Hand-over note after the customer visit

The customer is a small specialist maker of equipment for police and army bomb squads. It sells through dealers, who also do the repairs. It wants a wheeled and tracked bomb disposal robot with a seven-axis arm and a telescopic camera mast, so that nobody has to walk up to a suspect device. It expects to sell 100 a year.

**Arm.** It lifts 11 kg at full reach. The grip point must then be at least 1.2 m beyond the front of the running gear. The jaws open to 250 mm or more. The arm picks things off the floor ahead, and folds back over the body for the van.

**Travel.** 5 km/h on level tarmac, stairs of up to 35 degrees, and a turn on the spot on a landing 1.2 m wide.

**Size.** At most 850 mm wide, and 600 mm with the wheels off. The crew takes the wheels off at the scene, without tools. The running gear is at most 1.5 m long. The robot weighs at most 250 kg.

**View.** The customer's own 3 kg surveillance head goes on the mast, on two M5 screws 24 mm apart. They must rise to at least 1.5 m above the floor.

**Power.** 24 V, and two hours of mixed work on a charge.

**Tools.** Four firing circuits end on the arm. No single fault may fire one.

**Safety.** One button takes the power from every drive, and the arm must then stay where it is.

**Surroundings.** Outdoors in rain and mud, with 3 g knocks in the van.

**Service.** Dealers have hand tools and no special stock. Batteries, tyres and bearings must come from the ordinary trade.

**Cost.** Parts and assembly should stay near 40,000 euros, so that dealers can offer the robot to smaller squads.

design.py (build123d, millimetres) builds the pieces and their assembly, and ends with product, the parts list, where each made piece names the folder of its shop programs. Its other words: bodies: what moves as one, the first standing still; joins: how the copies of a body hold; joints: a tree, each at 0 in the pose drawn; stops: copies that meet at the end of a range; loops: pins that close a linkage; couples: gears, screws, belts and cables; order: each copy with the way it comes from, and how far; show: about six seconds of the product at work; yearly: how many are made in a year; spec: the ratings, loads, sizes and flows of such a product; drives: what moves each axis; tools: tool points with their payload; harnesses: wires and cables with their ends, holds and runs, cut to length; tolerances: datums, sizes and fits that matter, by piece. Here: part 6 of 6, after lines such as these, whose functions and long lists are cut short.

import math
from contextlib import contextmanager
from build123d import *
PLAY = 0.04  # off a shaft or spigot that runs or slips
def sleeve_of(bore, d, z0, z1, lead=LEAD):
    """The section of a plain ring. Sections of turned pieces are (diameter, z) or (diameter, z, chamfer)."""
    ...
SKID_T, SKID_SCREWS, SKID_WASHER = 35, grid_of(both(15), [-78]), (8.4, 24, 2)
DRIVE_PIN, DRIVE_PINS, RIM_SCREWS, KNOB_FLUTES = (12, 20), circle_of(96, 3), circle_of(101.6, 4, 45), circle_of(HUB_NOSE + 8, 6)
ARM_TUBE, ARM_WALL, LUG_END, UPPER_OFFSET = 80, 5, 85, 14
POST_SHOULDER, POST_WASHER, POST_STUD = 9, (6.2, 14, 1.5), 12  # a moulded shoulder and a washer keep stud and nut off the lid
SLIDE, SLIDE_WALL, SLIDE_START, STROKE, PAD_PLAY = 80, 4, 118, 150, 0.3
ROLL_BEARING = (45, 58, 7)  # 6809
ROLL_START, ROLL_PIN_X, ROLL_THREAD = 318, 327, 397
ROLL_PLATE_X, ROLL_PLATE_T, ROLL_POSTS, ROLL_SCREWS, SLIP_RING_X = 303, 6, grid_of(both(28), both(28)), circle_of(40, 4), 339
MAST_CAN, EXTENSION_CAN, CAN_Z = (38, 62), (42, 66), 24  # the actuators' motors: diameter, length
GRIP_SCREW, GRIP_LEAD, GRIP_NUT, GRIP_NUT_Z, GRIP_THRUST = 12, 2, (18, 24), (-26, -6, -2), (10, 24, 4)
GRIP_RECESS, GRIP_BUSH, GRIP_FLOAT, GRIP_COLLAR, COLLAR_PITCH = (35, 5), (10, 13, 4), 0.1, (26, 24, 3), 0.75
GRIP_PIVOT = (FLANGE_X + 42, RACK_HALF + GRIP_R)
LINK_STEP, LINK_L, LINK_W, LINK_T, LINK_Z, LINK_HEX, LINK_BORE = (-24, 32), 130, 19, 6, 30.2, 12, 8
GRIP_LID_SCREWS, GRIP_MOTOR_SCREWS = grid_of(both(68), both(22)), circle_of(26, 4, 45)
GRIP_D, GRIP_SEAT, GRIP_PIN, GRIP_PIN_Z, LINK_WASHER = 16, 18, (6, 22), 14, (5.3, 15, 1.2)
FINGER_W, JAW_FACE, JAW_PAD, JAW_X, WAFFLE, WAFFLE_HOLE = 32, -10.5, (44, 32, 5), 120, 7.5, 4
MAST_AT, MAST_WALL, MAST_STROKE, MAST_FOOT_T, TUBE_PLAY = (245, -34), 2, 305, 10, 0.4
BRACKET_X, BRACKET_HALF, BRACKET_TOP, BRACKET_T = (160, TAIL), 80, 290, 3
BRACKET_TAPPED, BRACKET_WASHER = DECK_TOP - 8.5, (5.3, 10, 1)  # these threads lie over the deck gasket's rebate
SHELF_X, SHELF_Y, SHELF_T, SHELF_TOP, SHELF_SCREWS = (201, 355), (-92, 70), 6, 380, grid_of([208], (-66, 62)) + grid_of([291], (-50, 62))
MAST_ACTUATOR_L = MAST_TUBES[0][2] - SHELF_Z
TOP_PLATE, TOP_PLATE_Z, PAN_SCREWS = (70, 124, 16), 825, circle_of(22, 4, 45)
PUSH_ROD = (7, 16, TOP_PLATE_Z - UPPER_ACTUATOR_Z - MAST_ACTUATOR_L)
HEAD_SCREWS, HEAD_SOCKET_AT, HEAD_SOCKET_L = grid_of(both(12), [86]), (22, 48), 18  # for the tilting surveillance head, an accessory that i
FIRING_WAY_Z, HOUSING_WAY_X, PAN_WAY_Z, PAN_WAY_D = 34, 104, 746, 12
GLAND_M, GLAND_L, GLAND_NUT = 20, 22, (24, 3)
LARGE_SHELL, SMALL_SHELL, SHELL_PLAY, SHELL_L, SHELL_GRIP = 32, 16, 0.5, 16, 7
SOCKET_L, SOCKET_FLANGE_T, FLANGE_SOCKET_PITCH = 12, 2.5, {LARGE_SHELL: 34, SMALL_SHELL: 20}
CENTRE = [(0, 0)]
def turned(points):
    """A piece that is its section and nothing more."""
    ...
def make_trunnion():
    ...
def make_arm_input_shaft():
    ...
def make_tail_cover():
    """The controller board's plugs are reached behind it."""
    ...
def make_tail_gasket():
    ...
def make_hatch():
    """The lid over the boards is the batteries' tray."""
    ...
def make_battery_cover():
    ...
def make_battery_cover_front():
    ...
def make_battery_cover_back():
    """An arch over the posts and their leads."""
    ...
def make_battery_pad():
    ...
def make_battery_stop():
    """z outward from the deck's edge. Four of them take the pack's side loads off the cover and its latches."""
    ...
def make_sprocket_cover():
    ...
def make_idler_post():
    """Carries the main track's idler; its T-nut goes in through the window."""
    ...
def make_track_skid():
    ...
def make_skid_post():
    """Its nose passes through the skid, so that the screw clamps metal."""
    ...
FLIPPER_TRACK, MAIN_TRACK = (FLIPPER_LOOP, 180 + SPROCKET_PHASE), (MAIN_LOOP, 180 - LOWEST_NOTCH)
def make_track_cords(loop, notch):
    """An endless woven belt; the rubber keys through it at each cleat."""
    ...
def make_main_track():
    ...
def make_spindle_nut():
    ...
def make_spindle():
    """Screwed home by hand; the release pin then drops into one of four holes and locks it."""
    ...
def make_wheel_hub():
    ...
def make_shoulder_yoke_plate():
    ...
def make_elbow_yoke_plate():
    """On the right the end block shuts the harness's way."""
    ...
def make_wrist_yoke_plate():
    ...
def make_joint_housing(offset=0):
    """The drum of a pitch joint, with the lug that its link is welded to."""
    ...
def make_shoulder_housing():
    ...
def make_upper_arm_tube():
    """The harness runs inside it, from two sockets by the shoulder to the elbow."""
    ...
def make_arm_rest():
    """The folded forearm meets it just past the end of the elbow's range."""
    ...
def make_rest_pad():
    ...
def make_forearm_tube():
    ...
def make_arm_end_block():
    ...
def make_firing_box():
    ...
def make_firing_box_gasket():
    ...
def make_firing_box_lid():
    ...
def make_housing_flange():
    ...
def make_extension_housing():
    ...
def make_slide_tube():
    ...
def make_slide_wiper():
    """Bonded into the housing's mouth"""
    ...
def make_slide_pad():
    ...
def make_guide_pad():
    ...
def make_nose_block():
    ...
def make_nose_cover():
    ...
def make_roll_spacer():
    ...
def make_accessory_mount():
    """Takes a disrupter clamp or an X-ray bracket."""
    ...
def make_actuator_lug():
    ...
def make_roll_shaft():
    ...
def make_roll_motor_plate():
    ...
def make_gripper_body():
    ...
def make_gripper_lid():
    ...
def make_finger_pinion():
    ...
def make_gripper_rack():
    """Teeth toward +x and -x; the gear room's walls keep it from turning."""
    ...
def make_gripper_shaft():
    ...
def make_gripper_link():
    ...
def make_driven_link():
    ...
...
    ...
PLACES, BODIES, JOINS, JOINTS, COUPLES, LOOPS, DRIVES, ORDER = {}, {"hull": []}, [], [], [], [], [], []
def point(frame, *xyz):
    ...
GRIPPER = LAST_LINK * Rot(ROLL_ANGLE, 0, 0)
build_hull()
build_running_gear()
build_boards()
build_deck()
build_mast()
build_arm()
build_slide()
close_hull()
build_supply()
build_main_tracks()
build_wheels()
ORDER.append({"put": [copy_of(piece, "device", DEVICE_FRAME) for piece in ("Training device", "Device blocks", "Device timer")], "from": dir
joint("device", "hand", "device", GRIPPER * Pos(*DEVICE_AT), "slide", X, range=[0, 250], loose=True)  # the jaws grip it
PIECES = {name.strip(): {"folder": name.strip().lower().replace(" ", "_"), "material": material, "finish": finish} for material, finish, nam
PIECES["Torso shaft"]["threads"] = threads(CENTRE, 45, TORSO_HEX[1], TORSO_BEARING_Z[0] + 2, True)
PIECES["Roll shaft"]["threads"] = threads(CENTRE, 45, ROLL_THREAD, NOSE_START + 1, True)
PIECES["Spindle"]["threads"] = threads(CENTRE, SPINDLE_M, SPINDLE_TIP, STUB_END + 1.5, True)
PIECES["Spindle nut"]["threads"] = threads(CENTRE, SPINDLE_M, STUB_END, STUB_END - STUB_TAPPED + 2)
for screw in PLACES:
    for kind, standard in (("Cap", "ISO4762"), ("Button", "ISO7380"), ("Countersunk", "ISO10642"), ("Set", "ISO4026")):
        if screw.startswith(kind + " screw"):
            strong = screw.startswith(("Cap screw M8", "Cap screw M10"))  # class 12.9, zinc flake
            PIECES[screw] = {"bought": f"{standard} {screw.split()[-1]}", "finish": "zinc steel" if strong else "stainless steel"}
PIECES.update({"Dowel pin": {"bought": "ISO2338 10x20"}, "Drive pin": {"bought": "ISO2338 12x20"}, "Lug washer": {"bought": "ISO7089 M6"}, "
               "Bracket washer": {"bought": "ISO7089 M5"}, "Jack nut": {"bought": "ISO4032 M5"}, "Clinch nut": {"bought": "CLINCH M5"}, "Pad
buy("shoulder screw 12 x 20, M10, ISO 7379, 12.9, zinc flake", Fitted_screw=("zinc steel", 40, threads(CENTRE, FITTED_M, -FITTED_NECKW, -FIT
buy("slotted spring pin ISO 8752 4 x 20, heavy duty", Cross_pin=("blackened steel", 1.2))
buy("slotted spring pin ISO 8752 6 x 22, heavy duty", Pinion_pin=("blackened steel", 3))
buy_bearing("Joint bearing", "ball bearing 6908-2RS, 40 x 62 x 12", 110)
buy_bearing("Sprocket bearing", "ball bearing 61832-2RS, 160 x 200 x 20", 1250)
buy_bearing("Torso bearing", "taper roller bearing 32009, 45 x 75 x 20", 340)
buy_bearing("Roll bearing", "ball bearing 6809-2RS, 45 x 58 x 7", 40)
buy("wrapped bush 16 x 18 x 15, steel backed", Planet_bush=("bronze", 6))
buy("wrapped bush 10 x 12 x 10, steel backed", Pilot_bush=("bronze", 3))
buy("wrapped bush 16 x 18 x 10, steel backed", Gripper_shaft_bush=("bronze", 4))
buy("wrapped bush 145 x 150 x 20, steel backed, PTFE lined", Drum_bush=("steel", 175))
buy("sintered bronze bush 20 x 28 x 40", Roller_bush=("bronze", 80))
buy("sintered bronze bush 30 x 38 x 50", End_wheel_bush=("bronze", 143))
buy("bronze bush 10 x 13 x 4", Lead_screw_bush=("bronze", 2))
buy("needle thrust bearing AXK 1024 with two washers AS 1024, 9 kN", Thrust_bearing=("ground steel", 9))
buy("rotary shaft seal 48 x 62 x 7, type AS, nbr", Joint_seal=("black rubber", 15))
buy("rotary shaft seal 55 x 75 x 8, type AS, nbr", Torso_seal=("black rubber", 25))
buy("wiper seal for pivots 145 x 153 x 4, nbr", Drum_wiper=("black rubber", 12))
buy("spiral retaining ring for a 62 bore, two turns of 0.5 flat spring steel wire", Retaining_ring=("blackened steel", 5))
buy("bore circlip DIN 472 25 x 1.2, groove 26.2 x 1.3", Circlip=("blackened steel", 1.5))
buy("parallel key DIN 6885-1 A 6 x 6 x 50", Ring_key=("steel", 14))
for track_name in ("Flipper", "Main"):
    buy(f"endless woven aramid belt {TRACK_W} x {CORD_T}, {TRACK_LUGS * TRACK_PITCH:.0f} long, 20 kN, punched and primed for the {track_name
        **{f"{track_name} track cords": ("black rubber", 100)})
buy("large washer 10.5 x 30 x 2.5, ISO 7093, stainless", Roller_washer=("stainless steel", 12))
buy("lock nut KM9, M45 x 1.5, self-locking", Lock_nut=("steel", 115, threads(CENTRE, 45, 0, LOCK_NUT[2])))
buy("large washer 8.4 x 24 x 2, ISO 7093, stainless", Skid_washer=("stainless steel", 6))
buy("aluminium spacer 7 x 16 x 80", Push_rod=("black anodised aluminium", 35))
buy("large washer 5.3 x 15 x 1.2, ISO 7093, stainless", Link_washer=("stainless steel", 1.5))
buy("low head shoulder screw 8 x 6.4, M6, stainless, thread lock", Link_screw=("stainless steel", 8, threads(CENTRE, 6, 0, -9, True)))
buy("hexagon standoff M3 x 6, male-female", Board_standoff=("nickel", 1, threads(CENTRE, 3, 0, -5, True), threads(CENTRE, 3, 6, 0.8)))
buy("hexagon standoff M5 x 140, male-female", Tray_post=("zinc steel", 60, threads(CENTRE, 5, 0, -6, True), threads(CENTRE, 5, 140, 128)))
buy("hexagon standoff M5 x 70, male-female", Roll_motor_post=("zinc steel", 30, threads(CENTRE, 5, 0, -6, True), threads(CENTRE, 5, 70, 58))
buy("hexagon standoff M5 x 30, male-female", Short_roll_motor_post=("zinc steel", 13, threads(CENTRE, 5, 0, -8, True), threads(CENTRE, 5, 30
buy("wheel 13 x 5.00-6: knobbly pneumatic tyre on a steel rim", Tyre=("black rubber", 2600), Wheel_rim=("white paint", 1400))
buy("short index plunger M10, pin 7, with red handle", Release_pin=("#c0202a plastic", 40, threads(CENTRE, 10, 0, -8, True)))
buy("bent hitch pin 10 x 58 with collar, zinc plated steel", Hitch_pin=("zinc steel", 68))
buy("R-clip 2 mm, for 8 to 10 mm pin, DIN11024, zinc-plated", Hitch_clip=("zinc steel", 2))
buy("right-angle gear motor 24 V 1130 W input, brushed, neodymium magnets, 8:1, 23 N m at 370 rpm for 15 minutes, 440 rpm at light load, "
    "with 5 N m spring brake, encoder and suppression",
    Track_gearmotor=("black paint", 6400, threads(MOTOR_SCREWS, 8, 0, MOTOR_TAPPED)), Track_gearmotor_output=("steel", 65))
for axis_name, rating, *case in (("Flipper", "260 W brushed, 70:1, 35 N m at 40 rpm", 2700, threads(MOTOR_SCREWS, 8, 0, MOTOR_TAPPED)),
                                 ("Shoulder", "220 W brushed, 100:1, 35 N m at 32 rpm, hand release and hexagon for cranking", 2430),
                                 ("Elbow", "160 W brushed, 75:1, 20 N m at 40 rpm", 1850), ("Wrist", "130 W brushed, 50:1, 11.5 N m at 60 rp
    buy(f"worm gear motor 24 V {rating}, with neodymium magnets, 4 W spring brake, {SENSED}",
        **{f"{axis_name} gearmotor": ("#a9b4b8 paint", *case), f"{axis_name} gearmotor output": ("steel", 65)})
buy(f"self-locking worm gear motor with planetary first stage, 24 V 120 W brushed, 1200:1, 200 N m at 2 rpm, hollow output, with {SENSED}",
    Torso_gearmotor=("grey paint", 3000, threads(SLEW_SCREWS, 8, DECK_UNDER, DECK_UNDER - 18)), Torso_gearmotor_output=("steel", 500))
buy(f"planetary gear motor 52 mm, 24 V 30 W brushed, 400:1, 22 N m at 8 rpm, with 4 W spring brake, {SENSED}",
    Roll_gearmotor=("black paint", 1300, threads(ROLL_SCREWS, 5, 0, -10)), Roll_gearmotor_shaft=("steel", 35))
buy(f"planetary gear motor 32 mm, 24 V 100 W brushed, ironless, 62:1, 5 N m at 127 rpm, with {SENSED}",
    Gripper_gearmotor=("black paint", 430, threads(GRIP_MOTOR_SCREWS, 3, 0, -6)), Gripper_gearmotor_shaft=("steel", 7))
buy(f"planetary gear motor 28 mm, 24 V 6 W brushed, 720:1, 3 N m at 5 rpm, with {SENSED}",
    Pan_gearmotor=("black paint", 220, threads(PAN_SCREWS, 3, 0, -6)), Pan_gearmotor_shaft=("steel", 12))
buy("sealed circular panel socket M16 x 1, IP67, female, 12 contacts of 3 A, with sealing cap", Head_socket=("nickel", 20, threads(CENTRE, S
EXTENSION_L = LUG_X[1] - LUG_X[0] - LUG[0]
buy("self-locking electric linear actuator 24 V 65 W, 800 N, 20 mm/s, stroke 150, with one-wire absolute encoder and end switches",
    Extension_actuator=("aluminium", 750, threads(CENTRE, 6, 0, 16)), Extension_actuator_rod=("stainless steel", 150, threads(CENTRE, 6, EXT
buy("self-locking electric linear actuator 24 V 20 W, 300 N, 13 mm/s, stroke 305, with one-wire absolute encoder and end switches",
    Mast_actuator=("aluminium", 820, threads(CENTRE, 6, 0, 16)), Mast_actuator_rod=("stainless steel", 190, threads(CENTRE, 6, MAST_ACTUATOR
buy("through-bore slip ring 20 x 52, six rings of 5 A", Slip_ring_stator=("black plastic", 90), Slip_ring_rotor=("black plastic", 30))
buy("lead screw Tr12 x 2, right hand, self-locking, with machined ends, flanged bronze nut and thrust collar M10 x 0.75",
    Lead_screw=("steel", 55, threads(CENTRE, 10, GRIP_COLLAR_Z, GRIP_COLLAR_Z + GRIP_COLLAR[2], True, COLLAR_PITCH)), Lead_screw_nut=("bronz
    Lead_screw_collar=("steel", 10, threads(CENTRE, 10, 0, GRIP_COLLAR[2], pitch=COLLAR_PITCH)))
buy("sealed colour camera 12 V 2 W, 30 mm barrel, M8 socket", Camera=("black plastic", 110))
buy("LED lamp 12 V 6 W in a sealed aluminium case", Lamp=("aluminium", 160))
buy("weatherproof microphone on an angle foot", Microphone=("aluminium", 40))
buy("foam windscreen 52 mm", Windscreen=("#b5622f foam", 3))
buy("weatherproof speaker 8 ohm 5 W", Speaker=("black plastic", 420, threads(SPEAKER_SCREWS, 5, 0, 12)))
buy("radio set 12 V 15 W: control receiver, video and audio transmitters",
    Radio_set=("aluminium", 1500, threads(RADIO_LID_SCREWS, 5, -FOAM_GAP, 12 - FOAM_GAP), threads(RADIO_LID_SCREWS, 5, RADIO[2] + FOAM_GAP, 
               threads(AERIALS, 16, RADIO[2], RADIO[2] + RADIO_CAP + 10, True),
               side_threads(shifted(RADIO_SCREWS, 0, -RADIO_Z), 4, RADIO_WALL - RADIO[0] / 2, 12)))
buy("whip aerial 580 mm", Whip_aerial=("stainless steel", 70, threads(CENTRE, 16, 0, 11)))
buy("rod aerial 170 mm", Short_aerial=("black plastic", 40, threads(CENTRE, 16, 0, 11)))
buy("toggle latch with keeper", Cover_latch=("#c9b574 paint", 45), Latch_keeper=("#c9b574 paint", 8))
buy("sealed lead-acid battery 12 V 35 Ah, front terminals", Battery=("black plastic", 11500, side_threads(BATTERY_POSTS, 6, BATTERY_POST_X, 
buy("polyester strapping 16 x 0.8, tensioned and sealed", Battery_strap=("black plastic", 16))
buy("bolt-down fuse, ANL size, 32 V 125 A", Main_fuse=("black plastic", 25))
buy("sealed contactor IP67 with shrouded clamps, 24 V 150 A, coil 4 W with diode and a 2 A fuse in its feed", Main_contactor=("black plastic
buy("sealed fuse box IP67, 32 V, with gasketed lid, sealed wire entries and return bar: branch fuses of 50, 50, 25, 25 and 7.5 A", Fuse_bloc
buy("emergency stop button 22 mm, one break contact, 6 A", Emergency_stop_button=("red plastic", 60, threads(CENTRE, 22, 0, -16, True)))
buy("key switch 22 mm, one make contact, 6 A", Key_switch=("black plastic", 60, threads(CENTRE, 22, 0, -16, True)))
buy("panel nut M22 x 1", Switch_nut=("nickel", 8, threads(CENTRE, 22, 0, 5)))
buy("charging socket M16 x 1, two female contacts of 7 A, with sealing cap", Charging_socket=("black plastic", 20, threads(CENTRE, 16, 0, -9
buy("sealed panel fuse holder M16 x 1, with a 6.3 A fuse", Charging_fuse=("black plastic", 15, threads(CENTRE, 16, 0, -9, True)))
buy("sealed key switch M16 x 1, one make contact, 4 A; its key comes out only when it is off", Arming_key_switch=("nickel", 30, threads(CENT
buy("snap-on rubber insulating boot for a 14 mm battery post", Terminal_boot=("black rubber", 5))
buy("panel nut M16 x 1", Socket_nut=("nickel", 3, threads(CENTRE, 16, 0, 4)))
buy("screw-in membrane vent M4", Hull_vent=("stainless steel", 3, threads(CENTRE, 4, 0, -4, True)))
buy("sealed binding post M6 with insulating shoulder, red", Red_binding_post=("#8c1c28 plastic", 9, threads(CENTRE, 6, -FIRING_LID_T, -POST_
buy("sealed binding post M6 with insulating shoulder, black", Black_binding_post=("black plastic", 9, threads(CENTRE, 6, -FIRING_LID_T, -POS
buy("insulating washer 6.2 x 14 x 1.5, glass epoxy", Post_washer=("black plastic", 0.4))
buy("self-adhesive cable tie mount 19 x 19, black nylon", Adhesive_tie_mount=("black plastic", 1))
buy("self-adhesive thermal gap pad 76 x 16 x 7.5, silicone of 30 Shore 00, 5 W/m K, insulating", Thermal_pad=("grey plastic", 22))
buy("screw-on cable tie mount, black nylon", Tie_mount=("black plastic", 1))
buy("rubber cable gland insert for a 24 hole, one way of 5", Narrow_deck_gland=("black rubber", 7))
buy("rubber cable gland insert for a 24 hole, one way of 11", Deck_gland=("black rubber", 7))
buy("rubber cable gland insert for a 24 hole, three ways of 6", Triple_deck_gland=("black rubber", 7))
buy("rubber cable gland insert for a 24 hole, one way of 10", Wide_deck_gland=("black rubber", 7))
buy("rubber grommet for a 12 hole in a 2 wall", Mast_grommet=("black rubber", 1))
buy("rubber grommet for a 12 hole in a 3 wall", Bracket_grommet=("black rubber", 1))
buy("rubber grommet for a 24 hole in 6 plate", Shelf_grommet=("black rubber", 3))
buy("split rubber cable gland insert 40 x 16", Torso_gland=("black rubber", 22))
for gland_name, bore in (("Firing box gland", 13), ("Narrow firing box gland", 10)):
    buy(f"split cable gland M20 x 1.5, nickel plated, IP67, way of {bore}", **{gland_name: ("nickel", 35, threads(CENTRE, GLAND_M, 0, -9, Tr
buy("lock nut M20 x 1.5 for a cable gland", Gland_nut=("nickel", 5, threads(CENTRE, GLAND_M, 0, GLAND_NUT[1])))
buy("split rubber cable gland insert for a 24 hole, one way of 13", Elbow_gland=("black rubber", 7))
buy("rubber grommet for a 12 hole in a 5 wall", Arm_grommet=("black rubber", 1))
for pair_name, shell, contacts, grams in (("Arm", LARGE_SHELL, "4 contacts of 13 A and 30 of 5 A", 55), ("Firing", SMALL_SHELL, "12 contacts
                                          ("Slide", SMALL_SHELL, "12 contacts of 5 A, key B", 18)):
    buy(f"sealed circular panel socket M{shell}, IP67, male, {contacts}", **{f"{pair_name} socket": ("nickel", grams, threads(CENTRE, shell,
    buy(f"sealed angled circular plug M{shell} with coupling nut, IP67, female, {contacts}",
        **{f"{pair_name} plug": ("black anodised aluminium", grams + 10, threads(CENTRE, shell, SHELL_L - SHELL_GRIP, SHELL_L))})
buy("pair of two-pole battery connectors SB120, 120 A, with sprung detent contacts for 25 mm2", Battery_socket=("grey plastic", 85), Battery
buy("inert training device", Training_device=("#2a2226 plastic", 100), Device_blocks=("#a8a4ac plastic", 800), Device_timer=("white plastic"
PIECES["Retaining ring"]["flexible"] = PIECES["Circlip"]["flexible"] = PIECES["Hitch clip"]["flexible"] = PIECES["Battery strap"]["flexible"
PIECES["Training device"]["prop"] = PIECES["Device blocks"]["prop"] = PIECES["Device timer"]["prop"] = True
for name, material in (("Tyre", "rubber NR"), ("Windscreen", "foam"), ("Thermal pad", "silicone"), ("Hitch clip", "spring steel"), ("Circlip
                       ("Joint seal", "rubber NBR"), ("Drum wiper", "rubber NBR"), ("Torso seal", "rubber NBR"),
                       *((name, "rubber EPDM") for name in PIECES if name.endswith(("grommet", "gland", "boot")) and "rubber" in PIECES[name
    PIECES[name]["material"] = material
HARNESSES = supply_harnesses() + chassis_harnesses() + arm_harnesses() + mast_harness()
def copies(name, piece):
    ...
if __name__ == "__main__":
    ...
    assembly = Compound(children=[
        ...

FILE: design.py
        *copies("Speaker", make_speaker()),  # Speaker
        *copies("Emergency stop button", make_stop_button()),  # Emergency stop button
        *copies("Switch nut", make_nut(22, 27, 5)),  # Switch nut
        *copies("Key switch", make_key_switch()),  # Key switch
        *copies("Arming key switch", make_arming_key_switch()),  # Arming key switch
        *copies("Bracket grommet", make_grommet(BRACKET_T, PAN_WAY_D, 8, 0.6)),  # Bracket grommet
        *copies("Bracket washer", make_sleeve(*BRACKET_WASHER)),  # Bracket washer
        *copies("Radio shelf", make_radio_shelf()),  # Radio shelf
        *copies("Outer mast tube", make_outer_mast_tube()),  # Outer mast tube
        *copies("Mast pad", make_mast_pad()),  # Mast pad
        *copies("Middle mast tube", make_middle_mast_tube()),  # Middle mast tube
        *copies("Inner mast tube", make_inner_mast_tube()),  # Inner mast tube
        *copies("Mast actuator", make_actuator(MAST_ACTUATOR_L, MAST_CAN)),  # Mast actuator
        *copies("Mast actuator rod", make_actuator_rod(MAST_ACTUATOR_L)),  # Mast actuator rod
        *copies("Mast collar", make_mast_collar()),  # Mast collar
        *copies("Set screw M6x10", make_screw("Set", 6, 10)),  # Set screw M6x10
        *copies("Cap screw M6x40", make_screw("Cap", 6, 40)),  # Cap screw M6x40
        *copies("Push rod", make_sleeve(*PUSH_ROD)),  # Push rod
        *copies("Mast top plate", make_mast_top_plate()),  # Mast top plate
        *copies("Pan gearmotor", make_planetary_gearmotor(28, 66, 8, PAN_SCREWS, 3)),  # Pan gearmotor
        *copies("Pan gearmotor shaft", make_motor_shaft(8, 26, flat=1)),  # Pan gearmotor shaft
        *copies("Countersunk screw M3x10", make_screw("Countersunk", 3, 10)),  # Countersunk screw M3x10
        *copies("Cap screw M6x130", make_screw("Cap", 6, 130)),  # Cap screw M6x130
        *copies("Shelf grommet", make_grommet(SHELF_T)),  # Shelf grommet
        *copies("Mast grommet", make_grommet(MAST_WALL, PAN_WAY_D, 8, 0.6)),  # Mast grommet
        *copies("Pan yoke", make_pan_yoke()),  # Pan yoke
        *copies("Head socket", make_panel_part(HEAD_SOCKET_L, 10)),  # Head socket
        *copies("Set screw M6x20", make_screw("Set", 6, 20)),  # Set screw M6x20
        *copies("Lamp", make_lamp()),  # Lamp
        *copies("Cap screw M5x40", make_screw("Cap", 5, 40)),  # Cap screw M5x40
        *copies("Radio set", make_radio()),  # Radio set
        *copies("Radio box", make_radio_box()),  # Radio box
        *copies("Radio gasket", make_radio_gasket()),  # Radio gasket
        *copies("Radio floor", make_radio_floor()),  # Radio floor
        *copies("Radio lid", make_radio_lid()),  # Radio lid
        *copies("Whip aerial", make_aerial(580, 4)),  # Whip aerial
        *copies("Short aerial", make_aerial(170, 8)),  # Short aerial
        *copies("Button screw M4x20", make_screw("Button", 4, 20)),  # Button screw M4x20
        *copies("Shoulder yoke plate", make_shoulder_yoke_plate()),  # Shoulder yoke plate
        *copies("Fitted screw", make_fitted_screw()),  # Fitted screw
        *copies("Cap screw M10x30", make_screw("Cap", 10, 30)),  # Cap screw M10x30
        *copies("Shoulder housing", make_shoulder_housing()),  # Shoulder housing
        *copies("Upper arm tube", make_upper_arm_tube()),  # Upper arm tube
        *copies("Arm end block", make_arm_end_block()),  # Arm end block
        *copies("Trunnion", make_trunnion()),  # Trunnion
        *copies("Arm input shaft", make_arm_input_shaft()),  # Arm input shaft
        *copies("Shoulder gearmotor", make_shoulder_gearmotor()),  # Shoulder gearmotor
        *copies("Shoulder gearmotor output", make_hollow_output()),  # Shoulder gearmotor output
        *copies("Cap screw M8x40", make_screw("Cap", 8, 40)),  # Cap screw M8x40
        *copies("Elbow yoke plate", make_elbow_yoke_plate()),  # Elbow yoke plate
        *copies("Joint housing", make_joint_housing()),  # Joint housing
        *copies("Forearm tube", make_forearm_tube()),  # Forearm tube
        *copies("Elbow gearmotor", make_worm_gearmotor()),  # Elbow gearmotor
        *copies("Elbow gearmotor output", make_hollow_output()),  # Elbow gearmotor output
        *copies("Cap screw M8x65", make_screw("Cap", 8, 65)),  # Cap screw M8x65
        *copies("Wrist yoke plate", make_wrist_yoke_plate()),  # Wrist yoke plate
        *copies("Housing flange", make_housing_flange()),  # Housing flange
        *copies("Extension housing", make_extension_housing()),  # Extension housing
        *copies("Wrist gearmotor", make_worm_gearmotor()),  # Wrist gearmotor
        *copies("Wrist gearmotor output", make_hollow_output()),  # Wrist gearmotor output
        *copies("Arm rest", make_arm_rest()),  # Arm rest
        *copies("Rest pad", make_rest_pad()),  # Rest pad
        *copies("Arm socket", make_flange_socket(LARGE_SHELL)),  # Arm socket
        *copies("Arm plug", make_angled_plug(LARGE_SHELL)),  # Arm plug
        *copies("Firing socket", make_flange_socket(SMALL_SHELL)),  # Firing socket
        *copies("Firing plug", make_angled_plug(SMALL_SHELL)),  # Firing plug
        *copies("Elbow gland", make_deck_gland(CENTRE, 13)),  # Elbow gland
        *copies("Arm grommet", make_grommet(ARM_WALL, PAN_WAY_D, 8, 0.6)),  # Arm grommet
        *copies("Slide socket", make_round_socket(SMALL_SHELL, SOCKET_L)),  # Slide socket
        *copies("Slide plug", make_angled_plug(SMALL_SHELL)),  # Slide plug
        *copies("Firing box", make_firing_box()),  # Firing box
        *copies("Narrow firing box gland", make_cable_gland(10)),  # Narrow firing box gland
        *copies("Firing box gland", make_cable_gland(13)),  # Firing box gland
        *copies("Gland nut", make_nut(GLAND_M, *GLAND_NUT)),  # Gland nut
        *copies("Firing box gasket", make_firing_box_gasket()),  # Firing box gasket
        *copies("Firing box lid", make_firing_box_lid()),  # Firing box lid
        *copies("Red binding post", make_binding_post()),  # Red binding post
        *copies("Black binding post", make_binding_post()),  # Black binding post
        *copies("Post washer", make_sleeve(*POST_WASHER)),  # Post washer
        *copies("Post nut", make_nut(6, 10, 3.2)),  # Post nut
        *copies("Nose block", make_nose_block()),  # Nose block
        *copies("Roll bearing outer ring", make_outer_ring(*ROLL_BEARING)),  # Roll bearing outer ring
        *copies("Roll bearing inner ring", make_inner_ring(*ROLL_BEARING)),  # Roll bearing inner ring
        *copies("Gripper body", make_gripper_body()),  # Gripper body
        *copies("Gripper gearmotor", make_planetary_gearmotor(32, 90, 6, GRIP_MOTOR_SCREWS, 3)),  # Gripper gearmotor
        *copies("Gripper gearmotor shaft", make_motor_shaft(6, 21, flat=0.5)),  # Gripper gearmotor shaft
        *copies("Countersunk screw M3x8", make_screw("Countersunk", 3, 8)),  # Countersunk screw M3x8
        *copies("Lead screw bush", make_sleeve(*GRIP_BUSH)),  # Lead screw bush
        *copies("Gripper rack", make_gripper_rack()),  # Gripper rack
        *copies("Lead screw nut", make_lead_screw_nut()),  # Lead screw nut
        *copies("Circlip", make_circlip()),  # Circlip
        *copies("Lead screw", make_lead_screw()),  # Lead screw
        *copies("Lead screw collar", make_lead_screw_collar()),  # Lead screw collar
        *copies("Finger pinion", make_finger_pinion()),  # Finger pinion
        *copies("Gripper shaft bush", make_sleeve(GRIP_D, GRIP_SEAT, 10)),  # Gripper shaft bush
        *copies("Gripper shaft", make_gripper_shaft()),  # Gripper shaft
        *copies("Pinion pin", make_spring_pin(*GRIP_PIN)),  # Pinion pin
        *copies("Thrust bearing", make_sleeve(*GRIP_THRUST)),  # Thrust bearing
        *copies("Gripper lid", make_gripper_lid()),  # Gripper lid
        *copies("Driven link", make_driven_link()),  # Driven link
        *copies("Link washer", make_sleeve(*LINK_WASHER)),  # Link washer
        *copies("Gripper link", make_gripper_link()),  # Gripper link
        *copies("Link screw", make_shoulder_screw()),  # Link screw
        *copies("Finger", make_finger()),  # Finger
        *copies("Jaw pad", make_jaw_pad()),  # Jaw pad
        *copies("Vee pad", make_vee_pad()),  # Vee pad
        *copies("Roll shaft", make_roll_shaft()),  # Roll shaft
        *copies("Cap screw M5x80", make_screw("Cap", 5, 80)),  # Cap screw M5x80
        *copies("Roll spacer", make_roll_spacer()),  # Roll spacer
        *copies("Nose cover", make_nose_cover()),  # Nose cover
        *copies("Button screw M3x8", make_screw("Button", 3, 8)),  # Button screw M3x8
        *copies("Roll motor post", make_standoff(5, 70, 6)),  # Roll motor post
        *copies("Slip ring stator", make_slip_ring_stator()),  # Slip ring stator
        *copies("Slip ring rotor", make_sleeve(20 - PLAY, 33.9, 30)),  # Slip ring rotor
        *copies("Short roll motor post", make_standoff(5, 30, 8)),  # Short roll motor post
        *copies("Roll motor plate", make_roll_motor_plate()),  # Roll motor plate
        *copies("Roll gearmotor", make_planetary_gearmotor(52, 150, 12, ROLL_SCREWS, 5)),  # Roll gearmotor
        *copies("Roll gearmotor shaft", make_motor_shaft(12, 32, pin=ROLL_PIN_X - ROLL_PLATE_X)),  # Roll gearmotor shaft
        *copies("Cap screw M5x16", make_screw("Cap", 5, 16)),  # Cap screw M5x16
        *copies("Cross pin", make_spring_pin(4, 20)),  # Cross pin
        *copies("Slide tube", make_slide_tube()),  # Slide tube
        *copies("Slide wiper", make_slide_wiper()),  # Slide wiper
        *copies("Countersunk screw M4x10", make_screw("Countersunk", 4, 10)),  # Countersunk screw M4x10
        *copies("Slide pad", make_slide_pad()),  # Slide pad
        *copies("Guide pad", make_guide_pad()),  # Guide pad
        *copies("Pad insert", turned(sleeve_of(4, 5, -5, 0, 0))),  # Pad insert
        *copies("Countersunk screw M4x8", make_screw("Countersunk", 4, 8)),  # Countersunk screw M4x8
        *copies("Accessory mount", make_accessory_mount()),  # Accessory mount
        *copies("Cap screw M4x40", make_screw("Cap", 4, 40)),  # Cap screw M4x40
        *copies("Extension actuator", make_actuator(EXTENSION_L, EXTENSION_CAN)),  # Extension actuator
        *copies("Extension actuator rod", make_actuator_rod(EXTENSION_L)),  # Extension actuator rod
        *copies("Actuator lug", make_actuator_lug()),  # Actuator lug
        *copies("Lug washer", make_sleeve(6.4, 12, 1.6)),  # Lug washer
        *copies("Cap screw M6x30", make_screw("Cap", 6, 30)),  # Cap screw M6x30
        *copies("Button screw M5x35", make_screw("Button", 5, 35)),  # Button screw M5x35
        *copies("Button screw M5x40", make_screw("Button", 5, 40)),  # Button screw M5x40
        *copies("Tail cover", make_tail_cover()),  # Tail cover
        *copies("Tail gasket", make_tail_gasket()),  # Tail gasket
        *copies("Hull vent", make_hull_vent()),  # Hull vent
        *copies("Hatch", make_hatch()),  # Hatch
        *copies("Battery", make_battery()),  # Battery
        *copies("Battery strap", make_battery_strap()),  # Battery strap
        *copies("Battery stop", make_battery_stop()),  # Battery stop
        *copies("Main fuse", make_main_fuse()),  # Main fuse
        *copies("Button screw M6x12", make_screw("Button", 6, 12)),  # Button screw M6x12
        *copies("Terminal boot", make_terminal_boot()),  # Terminal boot
        *copies("Battery socket", make_pack_connector()),  # Battery socket
        *copies("Battery plug", make_pack_connector()),  # Battery plug
        *copies("Battery cover", make_battery_cover()),  # Battery cover
        *copies("Battery cover front", make_battery_cover_front()),  # Battery cover front
        *copies("Battery cover back", make_battery_cover_back()),  # Battery cover back
        *copies("Battery pad", make_battery_pad()),  # Battery pad
        *copies("Latch keeper", make_latch_keeper()),  # Latch keeper
        *copies("Cover latch", make_latch()),  # Cover latch
        *copies("Button screw M4x8", make_screw("Button", 4, 8)),  # Button screw M4x8
        *copies("Button screw M3x5", make_screw("Button", 3, 5)),  # Button screw M3x5
        *copies("Splash plate", make_splash_plate()),  # Splash plate
        *copies("Idler post", make_idler_post()),  # Idler post
        *copies("Cap screw M6x60", make_screw("Cap", 6, 60)),  # Cap screw M6x60
        *copies("Skid post", make_skid_post()),  # Skid post
        *copies("Track skid", make_track_skid()),  # Track skid
        *copies("Skid washer", make_sleeve(*SKID_WASHER)),  # Skid washer
        *copies("Cap screw M8x120", make_screw("Cap", 8, 120)),  # Cap screw M8x120
        *copies("Main track cords", make_track_cords(*MAIN_TRACK)),  # Main track cords
        *copies("Main track", make_main_track()),  # Main track
        *copies("Sprocket cover", make_sprocket_cover()),  # Sprocket cover
        *copies("Spindle nut", make_spindle_nut()),  # Spindle nut
        *copies("Wheel hub", make_wheel_hub()),  # Wheel hub
        *copies("Drive pin", make_pin(*DRIVE_PIN)),  # Drive pin
        *copies("Wheel rim", make_rim()),  # Wheel rim
        *copies("Tyre", make_tyre()),  # Tyre
        *copies("Cap screw M8x16", make_screw("Cap", 8, 16)),  # Cap screw M8x16
        *copies("Spindle", make_spindle()),  # Spindle
        *copies("Release pin", make_release_pin()),  # Release pin
        *copies("Training device", make_training_device()),  # Training device
        *copies("Device blocks", make_device_blocks()),  # Device blocks
        *copies("Device timer", make_device_timer()),  # Device timer
    ])

product = {
    "name": "Tracked bomb disposal robot with arm",
    "yearly": 100,
    "pieces": PIECES,
    "bodies": BODIES,
    "joins": JOINS,
    "joints": JOINTS,
    "couples": COUPLES,
    "loops": LOOPS,
    "drives": DRIVES,
    "stops": [{"joint": "extension", "at": 0, "between": ["Nose block-1", "Extension housing-1"]},
              {"joint": "extension", "at": STROKE, "between": ["Slide pad-2", "Guide pad-1"]}],
    # At full reach ahead it bears this on its front flippers, not on its tyres alone. The controller works out the centre of gravity from the
    # absolute encoders, the inclinometer and the shoulder's current, and halts the arm 40 mm short of tipping until the flippers are on the floor
    # (3.5 degrees below level with the wheels on). Sideways the tyres bear it at full reach, the narrow tracks within 0.7 m, and less on a slope
    "tools": [{"on": "Gripper body-1", "at": point(GRIPPER, GRIP_PIVOT[0] + LINK_L + JAW_X, 0, 0), "payload_kg": 11}],
    "tolerances": {"together": [["Output hub", mate] for mate in ("Flipper drum", "Shoulder yoke plate", "Elbow yoke plate", "Wrist yoke plate")]},  # the dowel holes
    "harnesses": HARNESSES,
    "order": ORDER,
    "show": [
        {"move": {"mast lower stage": 250, "mast upper stage": 250, "pan": 40, "torso": 30, "shoulder": 55, "elbow": 30, "wrist": 30, "extension": 140, "roll": 90}, "seconds": 2},
        {"move": {"gripper": 55, "front flippers": -12, "rear flippers": -12, "left track": 120, "right track": -120}, "seconds": 1.5},
        {"move": {axis["joint"]: 0 for axis in DRIVES}, "seconds": 2.5},
    ],
    "spec": {"grams": 247000, "volts": 24, "run_hours": 2, "use": "outdoor"},
}
